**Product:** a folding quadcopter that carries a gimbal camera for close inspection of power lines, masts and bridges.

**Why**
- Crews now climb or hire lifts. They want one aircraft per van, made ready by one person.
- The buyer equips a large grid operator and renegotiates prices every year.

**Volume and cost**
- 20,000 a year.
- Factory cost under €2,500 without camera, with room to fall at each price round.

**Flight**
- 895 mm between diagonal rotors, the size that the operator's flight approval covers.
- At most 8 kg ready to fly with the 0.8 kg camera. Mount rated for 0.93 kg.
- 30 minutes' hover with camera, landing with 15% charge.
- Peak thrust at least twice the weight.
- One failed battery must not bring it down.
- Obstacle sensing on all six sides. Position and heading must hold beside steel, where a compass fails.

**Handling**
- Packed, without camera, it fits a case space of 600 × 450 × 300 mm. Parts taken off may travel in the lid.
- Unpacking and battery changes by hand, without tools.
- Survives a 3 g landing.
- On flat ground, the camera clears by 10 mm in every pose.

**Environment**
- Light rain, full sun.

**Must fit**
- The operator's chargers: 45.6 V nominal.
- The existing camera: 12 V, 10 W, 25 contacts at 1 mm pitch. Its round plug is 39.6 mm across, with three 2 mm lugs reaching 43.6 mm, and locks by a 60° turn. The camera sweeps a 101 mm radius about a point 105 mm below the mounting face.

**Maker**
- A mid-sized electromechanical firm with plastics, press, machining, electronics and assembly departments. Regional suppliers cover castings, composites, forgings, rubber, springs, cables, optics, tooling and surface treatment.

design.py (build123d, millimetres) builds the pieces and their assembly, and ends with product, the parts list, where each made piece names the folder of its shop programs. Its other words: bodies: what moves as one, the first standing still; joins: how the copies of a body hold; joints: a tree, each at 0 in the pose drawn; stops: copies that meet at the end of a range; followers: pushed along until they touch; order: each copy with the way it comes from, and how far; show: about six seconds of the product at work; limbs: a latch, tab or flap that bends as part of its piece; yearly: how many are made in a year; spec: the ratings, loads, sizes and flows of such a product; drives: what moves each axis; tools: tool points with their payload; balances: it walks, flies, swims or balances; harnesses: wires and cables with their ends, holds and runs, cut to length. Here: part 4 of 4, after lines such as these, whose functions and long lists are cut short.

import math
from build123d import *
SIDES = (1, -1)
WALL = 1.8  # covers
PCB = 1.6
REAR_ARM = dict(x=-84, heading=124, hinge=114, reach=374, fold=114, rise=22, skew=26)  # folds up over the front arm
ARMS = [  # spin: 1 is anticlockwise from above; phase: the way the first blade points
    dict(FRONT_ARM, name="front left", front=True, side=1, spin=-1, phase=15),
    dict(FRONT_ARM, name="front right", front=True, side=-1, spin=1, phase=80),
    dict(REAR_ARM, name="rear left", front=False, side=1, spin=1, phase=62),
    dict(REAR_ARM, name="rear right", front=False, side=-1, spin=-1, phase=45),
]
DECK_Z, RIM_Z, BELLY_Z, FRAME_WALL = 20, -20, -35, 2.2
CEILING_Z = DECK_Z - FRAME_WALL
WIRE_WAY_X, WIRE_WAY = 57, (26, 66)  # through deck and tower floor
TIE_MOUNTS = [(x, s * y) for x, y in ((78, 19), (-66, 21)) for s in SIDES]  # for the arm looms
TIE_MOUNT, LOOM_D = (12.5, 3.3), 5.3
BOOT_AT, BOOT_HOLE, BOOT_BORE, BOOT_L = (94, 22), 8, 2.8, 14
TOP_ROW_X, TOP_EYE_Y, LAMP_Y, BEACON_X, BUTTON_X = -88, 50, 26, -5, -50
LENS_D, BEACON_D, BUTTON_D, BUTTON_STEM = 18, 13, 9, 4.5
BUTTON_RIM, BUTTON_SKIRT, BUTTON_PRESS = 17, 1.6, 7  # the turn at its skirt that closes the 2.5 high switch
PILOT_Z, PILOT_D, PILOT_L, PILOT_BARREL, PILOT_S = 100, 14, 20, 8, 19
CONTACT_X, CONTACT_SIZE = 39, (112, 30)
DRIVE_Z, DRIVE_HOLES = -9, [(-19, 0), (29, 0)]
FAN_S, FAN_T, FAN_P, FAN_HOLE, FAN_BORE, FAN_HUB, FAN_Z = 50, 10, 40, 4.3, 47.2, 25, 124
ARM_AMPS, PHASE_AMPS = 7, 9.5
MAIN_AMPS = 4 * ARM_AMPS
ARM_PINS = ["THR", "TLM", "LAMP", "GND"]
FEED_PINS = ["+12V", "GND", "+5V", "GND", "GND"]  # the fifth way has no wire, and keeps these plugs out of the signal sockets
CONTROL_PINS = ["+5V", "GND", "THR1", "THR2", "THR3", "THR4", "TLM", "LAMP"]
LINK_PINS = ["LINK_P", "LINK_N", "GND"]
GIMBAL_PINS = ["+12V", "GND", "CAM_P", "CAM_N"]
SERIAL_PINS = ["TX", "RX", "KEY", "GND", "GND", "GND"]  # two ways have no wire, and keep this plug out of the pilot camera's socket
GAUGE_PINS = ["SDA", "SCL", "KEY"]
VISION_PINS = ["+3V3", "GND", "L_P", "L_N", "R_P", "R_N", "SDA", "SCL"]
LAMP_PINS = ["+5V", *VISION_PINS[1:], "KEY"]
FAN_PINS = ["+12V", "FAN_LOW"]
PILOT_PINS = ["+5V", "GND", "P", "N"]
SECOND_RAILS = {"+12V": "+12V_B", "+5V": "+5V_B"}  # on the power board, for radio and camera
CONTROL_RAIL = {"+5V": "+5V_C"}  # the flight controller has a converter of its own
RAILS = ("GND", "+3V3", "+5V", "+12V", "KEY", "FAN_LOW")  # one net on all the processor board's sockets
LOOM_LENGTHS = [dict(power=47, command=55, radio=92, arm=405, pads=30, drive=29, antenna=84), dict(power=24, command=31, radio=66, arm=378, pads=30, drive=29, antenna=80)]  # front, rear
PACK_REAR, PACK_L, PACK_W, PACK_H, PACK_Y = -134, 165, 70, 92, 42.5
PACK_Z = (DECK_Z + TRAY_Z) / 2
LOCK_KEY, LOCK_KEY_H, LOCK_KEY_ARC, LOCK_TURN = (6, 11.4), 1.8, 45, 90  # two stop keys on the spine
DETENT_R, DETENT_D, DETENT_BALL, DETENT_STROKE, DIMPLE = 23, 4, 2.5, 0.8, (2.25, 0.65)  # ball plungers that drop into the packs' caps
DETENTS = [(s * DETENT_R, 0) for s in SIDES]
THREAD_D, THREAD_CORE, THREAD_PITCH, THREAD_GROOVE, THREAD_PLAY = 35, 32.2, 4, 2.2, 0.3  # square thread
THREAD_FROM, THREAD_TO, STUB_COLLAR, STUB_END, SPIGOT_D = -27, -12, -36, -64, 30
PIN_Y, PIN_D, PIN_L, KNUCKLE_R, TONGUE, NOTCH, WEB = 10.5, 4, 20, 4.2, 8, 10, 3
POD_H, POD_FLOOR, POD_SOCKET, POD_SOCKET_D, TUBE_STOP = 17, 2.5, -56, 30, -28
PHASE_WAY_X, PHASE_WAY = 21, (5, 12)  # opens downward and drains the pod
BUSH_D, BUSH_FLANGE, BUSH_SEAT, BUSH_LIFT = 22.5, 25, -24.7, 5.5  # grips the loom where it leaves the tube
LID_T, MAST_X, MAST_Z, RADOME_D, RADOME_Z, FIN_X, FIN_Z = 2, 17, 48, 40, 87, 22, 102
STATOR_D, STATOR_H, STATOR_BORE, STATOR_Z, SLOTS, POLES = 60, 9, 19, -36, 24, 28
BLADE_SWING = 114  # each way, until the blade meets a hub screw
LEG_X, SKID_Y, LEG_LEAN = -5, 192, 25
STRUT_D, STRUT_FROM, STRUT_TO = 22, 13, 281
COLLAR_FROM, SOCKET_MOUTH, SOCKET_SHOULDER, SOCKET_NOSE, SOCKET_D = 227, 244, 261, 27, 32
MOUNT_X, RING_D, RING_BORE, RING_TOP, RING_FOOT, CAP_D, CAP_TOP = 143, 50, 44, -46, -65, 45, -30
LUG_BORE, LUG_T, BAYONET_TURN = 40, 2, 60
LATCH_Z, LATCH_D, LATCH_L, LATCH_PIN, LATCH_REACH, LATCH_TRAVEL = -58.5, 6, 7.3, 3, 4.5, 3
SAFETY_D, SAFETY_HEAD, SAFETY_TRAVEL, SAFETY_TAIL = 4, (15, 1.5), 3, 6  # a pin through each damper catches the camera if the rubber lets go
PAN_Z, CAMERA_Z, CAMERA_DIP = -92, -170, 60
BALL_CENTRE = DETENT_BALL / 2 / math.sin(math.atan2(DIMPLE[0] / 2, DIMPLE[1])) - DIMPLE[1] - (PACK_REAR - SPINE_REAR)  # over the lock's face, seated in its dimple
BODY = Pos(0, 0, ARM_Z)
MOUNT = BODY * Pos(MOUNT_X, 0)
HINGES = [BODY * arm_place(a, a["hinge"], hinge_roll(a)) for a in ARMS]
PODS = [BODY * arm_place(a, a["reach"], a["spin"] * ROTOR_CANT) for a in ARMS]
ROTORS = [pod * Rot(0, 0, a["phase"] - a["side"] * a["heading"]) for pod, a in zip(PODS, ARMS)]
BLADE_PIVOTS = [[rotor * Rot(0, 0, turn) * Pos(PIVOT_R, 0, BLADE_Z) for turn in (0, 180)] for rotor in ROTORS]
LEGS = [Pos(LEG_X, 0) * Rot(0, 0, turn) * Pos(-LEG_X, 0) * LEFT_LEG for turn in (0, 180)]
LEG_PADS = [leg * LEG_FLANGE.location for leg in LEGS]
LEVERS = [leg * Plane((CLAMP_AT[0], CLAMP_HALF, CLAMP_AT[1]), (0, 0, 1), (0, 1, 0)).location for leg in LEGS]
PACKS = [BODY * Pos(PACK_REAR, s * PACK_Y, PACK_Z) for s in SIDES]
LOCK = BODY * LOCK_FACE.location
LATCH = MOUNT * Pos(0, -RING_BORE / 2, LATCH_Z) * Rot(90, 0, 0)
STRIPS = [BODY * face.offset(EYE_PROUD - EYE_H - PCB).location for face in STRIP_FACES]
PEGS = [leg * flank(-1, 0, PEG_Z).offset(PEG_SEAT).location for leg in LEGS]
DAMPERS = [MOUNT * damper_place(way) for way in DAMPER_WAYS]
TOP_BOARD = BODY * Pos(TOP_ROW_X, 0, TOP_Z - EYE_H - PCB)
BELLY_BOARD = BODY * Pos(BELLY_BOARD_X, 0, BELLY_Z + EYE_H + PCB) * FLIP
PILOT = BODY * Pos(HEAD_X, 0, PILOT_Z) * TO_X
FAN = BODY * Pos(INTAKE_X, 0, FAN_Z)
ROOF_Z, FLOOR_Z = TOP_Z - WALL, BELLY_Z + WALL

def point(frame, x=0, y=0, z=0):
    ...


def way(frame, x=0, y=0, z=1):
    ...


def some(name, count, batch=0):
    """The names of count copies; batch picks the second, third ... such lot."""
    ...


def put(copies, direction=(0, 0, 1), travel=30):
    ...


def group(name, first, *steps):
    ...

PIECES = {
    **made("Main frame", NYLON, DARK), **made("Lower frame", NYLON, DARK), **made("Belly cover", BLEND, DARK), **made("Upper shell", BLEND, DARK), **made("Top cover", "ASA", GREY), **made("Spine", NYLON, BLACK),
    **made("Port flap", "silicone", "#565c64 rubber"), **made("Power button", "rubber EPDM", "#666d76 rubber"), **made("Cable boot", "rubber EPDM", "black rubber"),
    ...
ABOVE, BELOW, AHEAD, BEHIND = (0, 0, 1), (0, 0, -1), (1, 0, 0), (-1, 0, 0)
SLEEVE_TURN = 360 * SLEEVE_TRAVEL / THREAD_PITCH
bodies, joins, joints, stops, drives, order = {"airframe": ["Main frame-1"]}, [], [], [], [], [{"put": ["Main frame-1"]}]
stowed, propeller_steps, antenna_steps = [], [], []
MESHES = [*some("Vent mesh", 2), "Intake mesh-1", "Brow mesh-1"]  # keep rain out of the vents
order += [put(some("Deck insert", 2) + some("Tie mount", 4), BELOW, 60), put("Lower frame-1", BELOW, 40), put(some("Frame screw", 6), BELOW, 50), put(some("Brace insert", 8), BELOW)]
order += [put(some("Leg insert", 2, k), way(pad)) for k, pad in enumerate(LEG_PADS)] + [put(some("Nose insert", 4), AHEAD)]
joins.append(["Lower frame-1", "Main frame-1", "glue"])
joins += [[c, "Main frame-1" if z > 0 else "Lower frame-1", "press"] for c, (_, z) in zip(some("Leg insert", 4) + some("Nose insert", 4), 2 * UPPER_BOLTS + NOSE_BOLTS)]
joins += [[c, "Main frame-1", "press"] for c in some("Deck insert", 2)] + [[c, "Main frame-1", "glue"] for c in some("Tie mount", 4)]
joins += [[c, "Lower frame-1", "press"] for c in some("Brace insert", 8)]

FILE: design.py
for k, (arm, hinge_at, pod_at, rotor_at) in enumerate(zip(ARMS, HINGES, PODS, ROTORS)):
    n, name, out, up, down = k + 1, arm["name"], way(hinge_at, 1, 0, 0), way(pod_at), way(pod_at, z=-1)
    tube = f"{'Front' if arm['front'] else 'Rear'} arm tube-{k % 2 + 1}"
    top = [f"{piece}-{k % 2 + 1}" for piece in (("Antenna fin", "Link antenna") if arm["front"] else ("Antenna mast", "Satellite antenna", "Radome"))]
    blades, washers = some("Blade CCW" if arm["spin"] > 0 else "Blade CW", 2, k // 2), some("Blade washer", 4, k)
    outer, inner = some("Bearing outer ring", 2, k), some("Bearing inner ring", 2, k)
    root_rivets, pod_rivets = some("Root rivet", 2, k), some("Pod rivet", 2, k)
    bodies[f"{name} arm"] = [tube, *top, *outer, *root_rivets, *pod_rivets, *some("Drive screw", 2, k), *some("Pod screw", 4, k), *some("Motor screw", 4, k),
                             *[f"{piece}-{n}" for piece in ("Arm root", "Sleeve O-ring", "Loom bush", "Motor pod", "Pod lens", "Pod gasket", "Heat plate", "Gap pad", "Motor drive", "Motor base", "Stator", "Winding")]]
    bodies[f"{name} sleeve"] = [f"Lock sleeve-{n}"]
    bodies[f"{name} rotor"] = [*inner, *washers, *some("Blade wave washer", 2, k), *some("Hub screw", 2, k), *some("Pivot screw", 2, k),
                               *[f"{piece}-{n}" for piece in ("Motor shaft", "Bearing wave washer", "Shaft clip", "Motor bell", "Magnet ring", "Propeller hub", "Hub plate")]]
    joins += [[f"Pod gasket-{n}", top[0], "glue"], [f"Hinge pin-{n}", f"Hinge stub-{n}", "press"], [tube, f"Arm root-{n}", "glue"], [tube, f"Motor pod-{n}", "glue"],
              [f"Pod lens-{n}", f"Motor pod-{n}", "glue"], *[[c, top[0], "glue"] for c in top[1:]], [f"Stator-{n}", f"Motor base-{n}", "glue"],
              *[[c, f"Motor base-{n}", "press"] for c in outer], [f"Loom bush-{n}", f"Motor pod-{n}", "press"],
              [f"Motor shaft-{n}", f"Motor bell-{n}", "press"], [f"Magnet ring-{n}", f"Motor bell-{n}", "glue"]]
    # To stow an arm, its blades are laid together and turned to lie under it, a little to the outside.
    outside = -1 if arm["front"] == (arm["side"] > 0) else 1
    parked = {f"{name} rotor": (arm["side"] * arm["heading"] - arm["phase"] + 90 - outside * arm["skew"] + 180) % 360 - 180, f"{name} blade 1": 90, f"{name} blade 2": -90}
    stowed.append(parked)
    joints += [
        {"name": f"{name} fold", "type": "hinge", "on": "airframe", "moves": f"{name} arm", "at": point(hinge_at, 0, PIN_Y), "axis": way(hinge_at), "range": [0, arm["fold"]],
         "after": {f"{name} sleeve": SLEEVE_TURN}, "holds_by": [f"Lock sleeve-{n}", f"Hinge stub-{n}"]},  # as a union nut; folded, the arm is held by the carrying case
        {"name": f"{name} sleeve", "type": "screw", "on": f"{name} arm", "moves": f"{name} sleeve", "at": point(hinge_at), "axis": out, "pitch": THREAD_PITCH, "range": [0, SLEEVE_TURN], "comes_out": True,
         "holds_by": [f"Sleeve O-ring-{n}", f"Lock sleeve-{n}"]},  # it leaves its thread after 3.5 turns and slides the rest
        {"name": f"{name} rotor", "type": "hinge", "on": f"{name} arm", "moves": f"{name} rotor", "at": point(pod_at, z=STATOR_Z), "axis": up},
    ]
    for b, (blade, pivot) in enumerate(zip(blades, BLADE_PIVOTS[k])):
        bodies[f"{name} blade {b + 1}"] = [blade]
        joints.append({"name": f"{name} blade {b + 1}", "type": "hinge", "on": f"{name} rotor", "moves": f"{name} blade {b + 1}", "at": point(pivot), "axis": up, "range": [-BLADE_SWING, BLADE_SWING], "holds_by": [washers[2 * b + 1], blade]})
    stops.append({"joint": f"{name} fold", "at": 0, "between": [f"Arm root-{n}", f"Hinge stub-{n}"]})
    drives.append({"joint": f"{name} rotor", "by": [f"Stator-{n}", f"Magnet ring-{n}"], "rated": 0.7, "peak": 1.2, "speed": 27000})  # 9.5 and 16 A at 130 KV
    order += [
        group(f"{name} arm", f"Hinge stub-{n}", put(f"Arm root-{n}", out), put(f"Hinge pin-{n}", way(hinge_at), 40), put(f"Sleeve O-ring-{n}", out), put(tube, out, 40),
              *[put(c, way(hinge_at, z=s)) for c, s in zip(root_rivets, SIDES)],
              {"put": [f"Lock sleeve-{n}"], "path": [[v * run for v in out] for run in (4 * THREAD_PITCH, 300)], "lead": THREAD_PITCH, "at": point(hinge_at)},
              put(f"Motor pod-{n}", out, 40), *[put(c, way(pod_at, z=s)) for c, s in zip(pod_rivets, SIDES)],
              put(f"Pod lens-{n}", out), {"put": [f"Loom bush-{n}"], "path": [[3.5 * v for v in out], [40 * v for v in up]]},
              group(f"{name} motor", f"Motor base-{n}", put([outer[0], inner[0]], up), put([outer[1], inner[1]], down), put([f"Stator-{n}", f"Winding-{n}"], down),
                    group(f"{name} bell", f"Motor bell-{n}", put(f"Motor shaft-{n}", up), put(f"Magnet ring-{n}", up, 40)),
                    put(f"@{name} bell", down, 40), put(f"Bearing wave washer-{n}", up), put(f"Shaft clip-{n}", way(rotor_at, -1, 0, 0), 50)),
              put(f"@{name} motor", down), put(f"Heat plate-{n}", up, 40), put(some("Motor screw", 4, k), up, 50), put(f"Gap pad-{n}", up, 40),
              put(f"Motor drive-{n}", up, 40), put(some("Drive screw", 2, k), up, 40)),
        put(f"@{name} arm", out, 60), *[put(some("Stub screw", 2, 2 * k + (s < 0)), way(hinge_at, z=s)) for s in SIDES],
    ]
    antenna_steps += [group(f"{name} antenna", top[0], *[put(c, down if arm["front"] else up, 100) for c in top[1:]], put(f"Pod gasket-{n}", down)), put(f"@{name} antenna", up), put(some("Pod screw", 4, k), up, 100)]
    propeller_steps += [
        group(f"{name} propeller", f"Propeller hub-{n}", put(washers[::2], down), put(blades, down), put(washers[1::2], down), put(some("Blade wave washer", 2, k), down),
              put(f"Hub plate-{n}", down), put(some("Pivot screw", 2, k), down)),
        put(f"@{name} propeller", down), put(some("Hub screw", 2, k), down),
    ]

ALL_PARKED = {joint: value for parked in stowed for joint, value in parked.items()}
folds = [joint for joint in joints if joint["name"].endswith("fold")]
for joint in folds:
    joint["after"].update(ALL_PARKED)
for front, rear in zip(folds[:2], folds[2:]):  # the rear arms fold first
    front["after"].update({**rear["after"], rear["name"]: REAR_ARM["fold"]})


def sensor_group(name, board, k, *more):
    """Two cameras and a range sensor soldered to their board."""
    parts = [*some("Vision camera", 2, k), f"Range sensor-{k + 1}"]
    joins.extend([c, board, "solder"] for c in parts)
    return group(name, board, put(parts, way([*STRIPS, TOP_BOARD, BELLY_BOARD][k])), *more)


order += [
    put("Spine-1"), put(some("Spine screw", 3), BELOW, 70), put("Lock insert-1", BEHIND),
    put("Power board-1", BELOW, 60), put(some("Standoff", 2), BELOW, 60), put("Radio board-1", BELOW, 40), put(some("Radio screw", 2), BELOW, 40), put(some("Leg tie", 2), BELOW, 40),
    *[step for k, pad in enumerate(LEG_PADS) for step in (put(f"Leg socket-{k + 1}", way(pad)), put(some("Leg screw", 2, k) + some("Tie screw", 2, k), way(pad), 50))],
    put("Upper shell-1"), put(some("Shell screw", 7), ABOVE, 140),
    group("contacts", "Contact board-1", put(some("Battery plug", 2), BEHIND)), {"put": ["@contacts"], "path": [[14, 0, 0], [0, 0, 110]]}, put(some("Plug screw", 4), BEHIND, 200),
    *[put(copies, ABOVE, 120) for copies in (some("Tray cushion", 4), "Controller tray-1", some("Tray cushion", 4, 1), some("Cushion washer", 4), some("Cushion screw", 4))],
    put("Flight controller-1", ABOVE, 120), put(some("Controller screw", 4), ABOVE, 120),
    {"put": ["Pilot camera-1"], "path": [[-10, 0, 0], [0, 0, 60]]},
]
for k, strip in enumerate(STRIPS):
    order += [sensor_group(f"stereo pair {k + 1}", f"Vision board-{k + 1}", k, put(f"Sensor carrier-{k + 1}", way(strip))),
              {"put": [f"@stereo pair {k + 1}"], "path": [[-7 * v for v in way(strip)], [0, 0, 120]]}, put(some("Carrier screw", 2, k), way(strip))]
    joins += [[c, seat, "glue"] for c in some("Vision camera", 2, k) for seat in (f"Sensor carrier-{k + 1}", "Upper shell-1")]  # aligned in the carrier, sealed in the window
order += [
    group("processor", "Processor board-1", put("Vision processor-1"), put("Heat sink-1")), put("@processor"), put(some("Processor screw", 4)),
    *antenna_steps,
    group("top", "Top cover-1", put([*some("Lamp lens", 2), "Beacon dome-1", "Power button-1", "Top gasket-1", *MESHES], BELOW), put(some("Port flap", 2)),
          sensor_group("top sensors", "Top sensor board-1", 4), put("@top sensors", BELOW), put(some("Top board screw", 3), BELOW),
          put(["Fan frame-1", "Fan rotor-1"], BELOW), put(some("Fan screw", 4), BELOW)),
    put("@top"), put(some("Cover screw", 6)),
    put("Frame brace-1", BELOW), put(some("Brace screw", 8), BELOW),
    group("belly", "Belly cover-1", put([*some("Lamp lens", 2, 1), "Beacon dome-2", "Belly gasket-1", "Belly mesh-1"]), put([*some("Belly insert", 2), "Cable boot-1"], BELOW),
          sensor_group("belly sensors", "Belly sensor board-1", 5), put("@belly sensors"), put(some("Belly board screw", 2))),
    put("@belly", BELOW), put(some("Belly screw", 6), BELOW),
]
joins += [
    ["Lock insert-1", "Spine-1", "press"], *[[c, "Contact board-1", "solder"] for c in some("Battery plug", 2)], ["Pilot camera-1", "Upper shell-1", "glue"],
    ["Vision processor-1", "Processor board-1", "solder"], ["Heat sink-1", "Vision processor-1", "glue"],
    *[[c, "Top cover-1", "glue"] for c in (*some("Lamp lens", 2), "Beacon dome-1", "Top gasket-1", *MESHES)], *[[c, "Top cover-1", "press"] for c in some("Port flap", 2)],
    *[[c, "Belly cover-1", "glue"] for c in (*some("Lamp lens", 2, 1), "Beacon dome-2", "Belly gasket-1", "Belly mesh-1")], *[[c, "Belly cover-1", "press"] for c in some("Belly insert", 2)],
    ["Power button-1", "Top cover-1", "glue"], ["Contact strip-1", "Socket board-1", "solder"],
    *[[f"Safety pin-{n}", f"{piece}-{n}", how] for n in range(1, 5) for piece, how in (("Damper ball", "press"), ("Safety washer", "clamp"))],
]

for k, (name, leg, lever_at) in enumerate(zip(("left leg", "right leg"), LEGS, LEVERS)):
    n, caps = k + 1, some("Skid cap", 2, k)
    bodies[name] = [f"Leg strut-{n}", f"Leg tee-{n}", f"Skid-{n}", *caps]
    joints.append({"name": name, "type": "slide", "on": "airframe", "moves": name, "at": point(leg, z=STRUT_TO), "axis": way(leg, z=-1), "range": [0, STRUT_TO - COLLAR_FROM + 5],
                   "comes_out": True, "lifted": True, "after": {f"{name} lever": 360}, "holds_by": [f"Leg collar-{n}", f"Leg strut-{n}"]})
    bodies[f"{name} lever"] = [f"Collar lever-{n}", f"Clamp bolt-{n}"]
    joints.append({"name": f"{name} lever", "type": "screw", "on": "airframe", "moves": f"{name} lever", "at": point(lever_at), "axis": way(lever_at), "pitch": 0.7, "range": [0, 360],
                   "holds_by": [f"Clamp nut-{n}", f"Clamp bolt-{n}"]})
    stops.append({"joint": name, "at": 0, "between": [f"Leg strut-{n}", f"Leg socket-{n}"]})
    joins += [[f"Leg strut-{n}", f"Leg tee-{n}", "glue"], [f"Skid-{n}", f"Leg tee-{n}", "glue"], *[[c, f"Skid-{n}", "press"] for c in caps],
              [f"Leg collar-{n}", f"Leg socket-{n}", "glue"], [f"Clamp bolt-{n}", f"Collar lever-{n}", "press"], [f"Clamp nut-{n}", f"Leg collar-{n}", "press"]]
    order += [
        put(f"Leg collar-{n}", way(leg, z=-1)), put(f"Collar screw-{n}", way(PEGS[k])),
        group(f"leg {n}", f"Leg tee-{n}", put(f"Skid-{n}", AHEAD, 220), put(caps[0], way(leg, 1, 0, 0)), put(caps[1], way(leg, -1, 0, 0)), put(f"Leg strut-{n}", way(leg), 40)),
        put(f"@leg {n}", way(leg, z=-1), 70), put(f"Collar lever-{n}", way(lever_at)), put(f"Clamp bolt-{n}", way(lever_at)), put(f"Clamp nut-{n}", way(lever_at, z=-1), 15),
    ]

order += [
    put("Front bracket-1", AHEAD), put(some("Nose screw", 4), AHEAD), put("Rear bracket-1", BELOW), put(some("Bracket screw", 2), BELOW),
    group("camera socket", "Socket frame-1",
          group("socket cap", "Socket cap-1", group("socket board", "Socket board-1", put("Contact strip-1", BELOW)), put("@socket board", BELOW), put(some("Socket board screw", 2), BELOW)),
          put("@socket cap"), put(some("Cap screw", 3)), *[put(f"Damper ball-{n}", way(p)) for n, p in enumerate(DAMPERS, 1)]),
    put("@camera socket", BELOW, 40),
    *[step for n, p in enumerate(DAMPERS, 1) for step in (put(f"Safety pin-{n}", way(p, z=-1), 45), put(f"Safety washer-{n}", way(p), SAFETY_TAIL + 2))],
    {**put(["Gimbal plug-1", "Gimbal pan arm-1", "Gimbal yoke-1", "Gimbal camera-1"], BELOW, 20), "turn": {"at": point(MOUNT), "axis": ABOVE, "angle": BAYONET_TURN}},
    put(["Latch body-1", "Latch pin-1"], (0, -1, 0)),
    *propeller_steps,
]
bodies.update({"camera pan": ["Gimbal pan arm-1"], "camera roll": ["Gimbal yoke-1"], "camera tilt": ["Gimbal camera-1"], "fan": ["Fan rotor-1"], "battery lock": ["Battery lock-1"], "camera latch": ["Latch pin-1"]})
for name, on, stator_copy, axis, span in (("camera pan", "airframe", "Gimbal plug-1", ABOVE, [-320, 320]), ("camera roll", "camera pan", "Gimbal pan arm-1", AHEAD, [-45, 45]),
                                          ("camera tilt", "camera roll", "Gimbal yoke-1", (0, -1, 0), [CAMERA_DIP - 120, CAMERA_DIP + 30])):
    joints.append({"name": name, "type": "hinge", "on": on, "moves": name, "at": point(MOUNT, z=CAMERA_Z), "axis": axis, "range": span})
    drives.append({"joint": name, "by": [stator_copy, bodies[name][0]], "rated": 0.15, "peak": 0.3, "speed": 90})

for k in range(2):
    n, name = k + 1, ("left pack", "right pack")[k]
    bodies[name] = [f"{piece}-{n}" for piece in ("Battery case", "Battery cap", "Cell stack", "Pack board", "Battery socket", "Rear cell band", "Front cell band")] + some("Pack pad", 2, k)
    case_copy, cap_copy, cell_copy, board_copy, socket_copy, *foam = bodies[name]
    joins += [[cap_copy, case_copy, "weld"], *[[c, cell_copy, "glue"] for c in foam], [board_copy, cell_copy, "solder"], [socket_copy, board_copy, "solder"]]
    joints.append({"name": name, "type": "slide", "on": "airframe", "moves": name, "at": point(PACKS[k]), "axis": BEHIND, "range": [0, PACK_L + 10], "comes_out": True, "after": {"battery lock": LOCK_TURN}})
    stops.append({"joint": name, "at": 0, "between": [socket_copy, f"Battery plug-{n}"]})
    order += [group(name, cell_copy, {"put": foam[:2], "in_place": "wound"}, put(foam[2], BEHIND), put(foam[3], AHEAD), put(board_copy, AHEAD), put(socket_copy, AHEAD),
                    put(case_copy, AHEAD, PACK_L), put(cap_copy, BEHIND)), put(f"@{name}", BEHIND, PACK_L + 20)]

order += [put("Battery lock-1", BEHIND), put("Lock screw-1", BEHIND)]
followers = []
for n, (place, cap_copy) in enumerate(zip(DETENTS, reversed(some("Battery cap", 2))), 1):
    name, parts = f"lock detent {n}", [f"Detent body-{n}", f"Detent ball-{n}"]
    bodies["battery lock"].append(parts[0])
    bodies[name] = parts[1:]
    joints.append({"name": name, "type": "slide", "on": "battery lock", "moves": name, "at": point(LOCK, *place), "axis": BEHIND,
                   "range": [round(DETENT_BALL / 2 - BALL_CENTRE - out, 2) for out in (DETENT_STROKE, 0)], "holds_by": parts})
    followers.append({"joint": name, "between": [parts[1], cap_copy, "Spine-1"], "toward": -1})
    order.append(put(parts, BEHIND))
joints += [
    {"name": "battery lock", "type": "hinge", "on": "airframe", "moves": "battery lock", "at": point(LOCK), "axis": BEHIND, "range": [0, LOCK_TURN], "holds_by": ["Detent ball-2", "Battery cap-1"]},
    {"name": "camera latch", "type": "slide", "on": "airframe", "moves": "camera latch", "at": point(LATCH), "axis": way(LATCH), "range": [0, LATCH_TRAVEL], "holds_by": ["Latch body-1", "Latch pin-1"]},
    {"name": "fan", "type": "hinge", "on": "airframe", "moves": "fan", "at": point(FAN), "axis": ABOVE},
]
stops += [{"joint": "battery lock", "at": angle, "between": ["Battery lock-1", "Spine-1"]} for angle in (0, LOCK_TURN)]


def spun(turns):
    return {f"{a['name']} rotor": 360 * turns * a["spin"] for a in ARMS}


def folded(front):
    return {f"{a['name']} fold": a["fold"] for a in ARMS if a["front"] == front}


show = [
    {"move": {"power button": BUTTON_PRESS}, "seconds": 0.3},
    {"move": {**spun(3), "fan": 1440, "power button": 0}, "light": True, "seconds": 1, "steady": True},
    {"move": {**spun(7), "camera pan": 70, "camera tilt": 55, "camera roll": 15}, "seconds": 1.2, "steady": True},
    {"move": {**spun(12), "camera pan": -50, "camera tilt": -30, "camera roll": -15}, "seconds": 1.5, "steady": True},
    {"move": {**spun(14), "camera pan": 0, "camera tilt": CAMERA_DIP, "camera roll": 0}, "seconds": 1},
    {"move": {**{joint: value + spun(14).get(joint, 0) for joint, value in ALL_PARKED.items()}, **{f"{a['name']} sleeve": SLEEVE_TURN for a in ARMS}}, "seconds": 1},
    {"move": folded(False), "seconds": 1},
    {"move": folded(True), "seconds": 1},
]


# Wiring
# VBAT, 45.6 V, 17 A in the hover, 28 A without end, 57 A for seconds: both packs (cell monitor, shunt, 40 A fuse and two-way switch in the plus lead of each) > contact board > main leads > power board > a 15 A fuse, an XT30 and a loom for each arm, 7 A each.
# The power board has five converters of 1 A. +12V: processor board and fan, 0.6 A. +5V: pilot camera, top board with the compass, and belly board, 0.85 A.
# +12V_B: gimbal camera, by the radio feed and the camera cable, 0.85 A. +5V_B: radio board, 0.85 A. +5V_C: flight controller, 0.15 A. +3V3 is made on each board; the processor board's feeds the four stereo pairs.
# Each rotor motor hangs on the motor drive in its pod, which runs it without a sensor and takes its throttle from the flight controller through the power board and the loom.
# Each antenna reaches the radio board by the coax in its arm's loom. The power button's KEY line runs from the top board through processor and flight controller to both packs.

def plug(board, number):
    return {"board": board if "-" in board else f"{board}-1", "ref": f"J{number}", "keyed": "label"}


def inside(*points):
    """Points of a run, from the body's coordinates."""
    return [point(BODY, *p) for p in points]


def signal_wires(pins, first="a", second="b", far_name=str, amps=0.3):
    """Pin to pin; far_name gives a net's name at the second end."""
    colours = {"GND": "black", "+12V": "yellow", "+5V": "red", "+3V3": "orange"}
    return [[net if far_name(net) == net else f"{net}>{far_name(net)}", f"{first}.{k}", f"{second}.{k}", f"AWG28 silicone {colours.get(net, ('white', 'blue')[k % 2])}", amps if net in colours else 0.02]
            for k, net in enumerate(pins, 1)]


def at_processor(socket):
    return lambda net: net if net in RAILS else f"{socket}_{net}"


def second_rails(net):
    return SECOND_RAILS.get(net, net)


def control_rail(net):
    return CONTROL_RAIL.get(net, net)


def jumper(name, after, first, second, wires, *via, **holds):
    return {"name": name, "after": after, "ends": {"a": first, "b": second}, "holds": holds, "runs": [{"via": ["a", *via, "b"], "cover": "twisted"}], "wires": wires}


def taped(y):
    """On the back of the contact board."""
    return {"by": "tape", "on": "Contact board-1", "at": point(BODY, CONTACT_X + PCB + 2, y, PACK_Z), "along": ABOVE}


harnesses = []
for k, (arm, hinge_at, pod_at, tie_at) in enumerate(zip(ARMS, HINGES, PODS, TIE_MOUNTS)):
    n, drive, lengths = k + 1, f"Motor drive-{k + 1}", LOOM_LENGTHS[not arm["front"]]
    antenna, feed_x = ("Link antenna", FIN_X) if arm["front"] else ("Satellite antenna", MAST_X)
    later = {"after": "Radio board-1"}  # the loom is threaded and soldered on the bench, and plugged into the body once the boards are in
    harnesses += [
        {"name": f"{arm['name']} phases", "after": drive,
         "ends": {"motor": {"on": f"Winding-{n}", "by": "lead", "at": point(pod_at, PHASE_WAY_X + 0.9, 0, STATOR_Z + STATOR_H + 2.6), "out": way(pod_at), "row": way(pod_at, 0, -1, 0), "pitch": 2.2}, "drive": plug(drive, 3)},
         "runs": [{"cover": "braid", "via": ["motor", 46, point(pod_at, PHASE_WAY_X + 1.5, 0, -POD_H), point(pod_at, PHASE_WAY_X, 0, DRIVE_Z + PCB), point(pod_at, 15, 0, 4), "drive"]}],
         "wires": [[phase, f"motor.{pin}", f"drive.{pin}", "AWG20 silicone black", PHASE_AMPS] for pin, phase in enumerate("UVW", 1)]},
        {"name": f"{arm['name']} loom", "after": drive,
         "ends": {"power": {**plug("Power board", 2 + k), **later}, "command": {**plug("Power board", 6 + k), **later}, "radio": {**plug("Radio board", n), "exit": (0, -arm["side"], 0), **later},
                  "pads": plug(drive, 1), "drive": {**plug(drive, 2), "fitted_in_place": True},
                  "antenna": {"on": f"{antenna}-{k % 2 + 1}", "by": "U.FL", "at": point(pod_at, feed_x, 0, POD_H), "out": way(pod_at, z=-1), "exit": way(pod_at, 0, 1, 0)}},
         "holds": {"tie": {"tie": f"Tie mount-{n}", "at": point(BODY, *tie_at, CEILING_Z - TIE_MOUNT[1] - LOOM_D / 2), "along": AHEAD, **later},
                   "inlet": {"by": f"Loom bush-{n}", "at": point(pod_at, TUBE_STOP + 2, 0, BUSH_LIFT), "along": way(pod_at, 1, 0, 0)}},
         "runs": [*[[end, lengths[end], "tie"] for end in ("power", "command")],
                  ["radio", lengths["radio"], *inside((LEG_X + math.copysign(20, arm["x"]), 19 * arm["side"], -6)), "tie"],
                  {"via": ["tie", lengths["arm"], point(hinge_at, STUB_END - 15), point(hinge_at, STUB_END), point(hinge_at, 0, -3), point(hinge_at, 60), "inlet"], "cover": "braid"},
                  *[["inlet", lengths[end], end] for end in ("pads", "drive")],
                  ["inlet", lengths["antenna"], point(pod_at, -8, -8, 11), point(pod_at, feed_x - 18, 4, 12), point(pod_at, feed_x - 9, 16, 13), "antenna"]],
         "wires": [["GND", "power.1", "pads.2", "AWG18 silicone black", ARM_AMPS], [f"ARM{n}>VBAT", "power.2", "pads.1", "AWG18 silicone red", ARM_AMPS],
                   *signal_wires(ARM_PINS, "drive", "command", lambda net: net.replace("THR", f"THR{n}"), 0.02)],
         "cables": [{"kind": "micro coax", "d": 1.13, "from": "radio", "to": "antenna"}]},
    ]

PROCESSOR = "Processor board"
harnesses += [
    {"name": "main leads", "after": "@contacts", "ends": {"packs": {**plug("Contact board", 3), "out": AHEAD}, "power": plug("Power board", 1)},
     "runs": [["packs", 95, *inside((WIRE_WAY_X, 0, 55), (WIRE_WAY_X, 0, 25)), "power"]],
     "wires": [[net, f"packs.{pin}", f"power.{pin}", f"AWG12 silicone {colour}", MAIN_AMPS] for pin, net, colour in ((1, "GND", "black"), (2, "VBAT", "red"))]},
    jumper("radio feed", "Radio board-1", plug("Radio board", 5), plug("Power board", 11), signal_wires(FEED_PINS[:-1], far_name=second_rails, amps=0.85), 33, *inside((-47, 0, 2))),
    jumper("throttles", "Flight controller-1", plug("Flight controller", 1), plug("Power board", 12), signal_wires(CONTROL_PINS, far_name=control_rail), 75, *inside((60, -20, 22), (44, -36, 9))),
    jumper("gauges", "Flight controller-1", plug("Flight controller", 3), plug("Contact board", 4), signal_wires(GAUGE_PINS), 55),
    jumper("processor feed", "@processor", plug("Power board", 10), plug(PROCESSOR, 3), signal_wires(FEED_PINS[:-1], amps=0.85), 85, *inside((42, 34, 9), (49, 28, 22)), "tape", 70, *inside((53, 21, 112)), tape=taped(29)),
    jumper("video link", "@processor", plug("Radio board", 6), plug(PROCESSOR, 8), signal_wires(LINK_PINS, far_name=at_processor("RADIO")), 105, *inside((46, -14, -3), (49, -15, 22)), "tape", 70, *inside((53, -33, 112)), tape=taped(-22)),
    jumper("flight data", "@processor", plug("Flight controller", 2), plug(PROCESSOR, 7), signal_wires(SERIAL_PINS[:-2], far_name=at_processor("FC")), 100, *inside((56, -25, 108))),
    jumper("pilot camera", "@processor", {"on": "Pilot camera-1", "by": "JST GH 4", "at": point(PILOT, z=-PILOT_L), "out": BEHIND, "row": (0, 1, 0)}, plug(PROCESSOR, 5),
           signal_wires(PILOT_PINS, far_name=at_processor("PILOT")), 95, *inside((62, -3, 110))),
    *[jumper(f"{socket.lower()} sensors", "@processor", plug(f"Vision board-{n}", 1), plug(PROCESSOR, number), signal_wires(VISION_PINS, far_name=at_processor(socket)), length, *inside(*points))
      for n, (socket, number, length, points) in enumerate((("FRONT", 6, 100, [(112, -4, 113), (64, -11, 113)]), ("REAR", 10, 45, []), ("LEFT", 1, 70, [(62, 37, 84), (55, 49, 114)]), ("RIGHT", 9, 70, [(62, -37, 84), (55, -49, 114)])), 1)],
    jumper("top sensors", "@processor", plug("Top sensor board", 1), plug(PROCESSOR, 11), signal_wires(LAMP_PINS, far_name=at_processor("TOP"), amps=0.5), 80, *inside((-68, 12, 127), (-54, 40, 127))),
    jumper("belly sensors", "@processor", plug("Belly sensor board", 1), plug(PROCESSOR, 2), signal_wires(LAMP_PINS[:-1], far_name=at_processor("BELLY"), amps=0.5),
           75, "floor", 135, *inside((54, 6, -24), (63, 8, -8), (60, 22, 22)), "tape", 70, *inside((53, 34, 112)),
           floor={"by": "tape", "on": "Belly cover-1", "at": point(BODY, 20, 10, FLOOR_Z + 2), "along": AHEAD}, tape=taped(34)),
    jumper("fan", "@processor", {"on": "Fan frame-1", "by": "lead", "at": point(FAN, 1 - FAN_S / 2), "out": BELOW, "row": (0, 1, 0), "pitch": 1.2}, plug(PROCESSOR, 4), signal_wires(FAN_PINS, amps=0.1), 65, *inside((60, 8, 98), (52, 10, 112))),
    {"name": "camera cable", "after": "Radio board-1", "ends": {"a": {**plug("Radio board", 7), "fitted_in_place": True}, "b": plug("Socket board", 1)},
     "holds": {"boot": {"by": "Cable boot-1", "at": point(BODY, *BOOT_AT, BELLY_Z - BOOT_L / 2), "along": BELOW}},
     "runs": [{"via": ["a", 100, *inside((76, 14, -14)), "boot", 120, *inside((92, 12, -72), (94, 0, -52), (112, 0, RING_TOP + 2.5), (124, 0, RING_TOP + 2.5)), "b"], "cover": "sleeve"}],
     "wires": signal_wires(GIMBAL_PINS, amps=0.85)},
]

product = {
    "name": "Folding inspection quadcopter, 895 mm",
    "yearly": 20000,
    "pieces": PIECES, "bodies": bodies, "joins": joins, "joints": joints, "stops": stops, "followers": followers, "drives": drives, "order": order, "show": show, "harnesses": harnesses,
    "limbs": [{"name": "power button", "of": "Power button-1", "box": [[-5, -5, -BUTTON_STEM - 1], [5, 5, WALL + 1]], "at": point(BODY, BUTTON_X - BUTTON_D / 2 - 2, 0, ROOF_Z), "axis": (0, 1, 0), "range": [0, BUTTON_PRESS]}],
    "tools": [{"on": "Socket frame-1", "at": point(MOUNT, z=RING_FOOT), "payload_kg": 0.93}],  # the mount's rating, of which the camera takes 0.8
    "balances": True,
    "spec": {"grams": 7100, "volts": 45.6},  # 6.3 kg with both packs, and the 0.8 kg camera
}
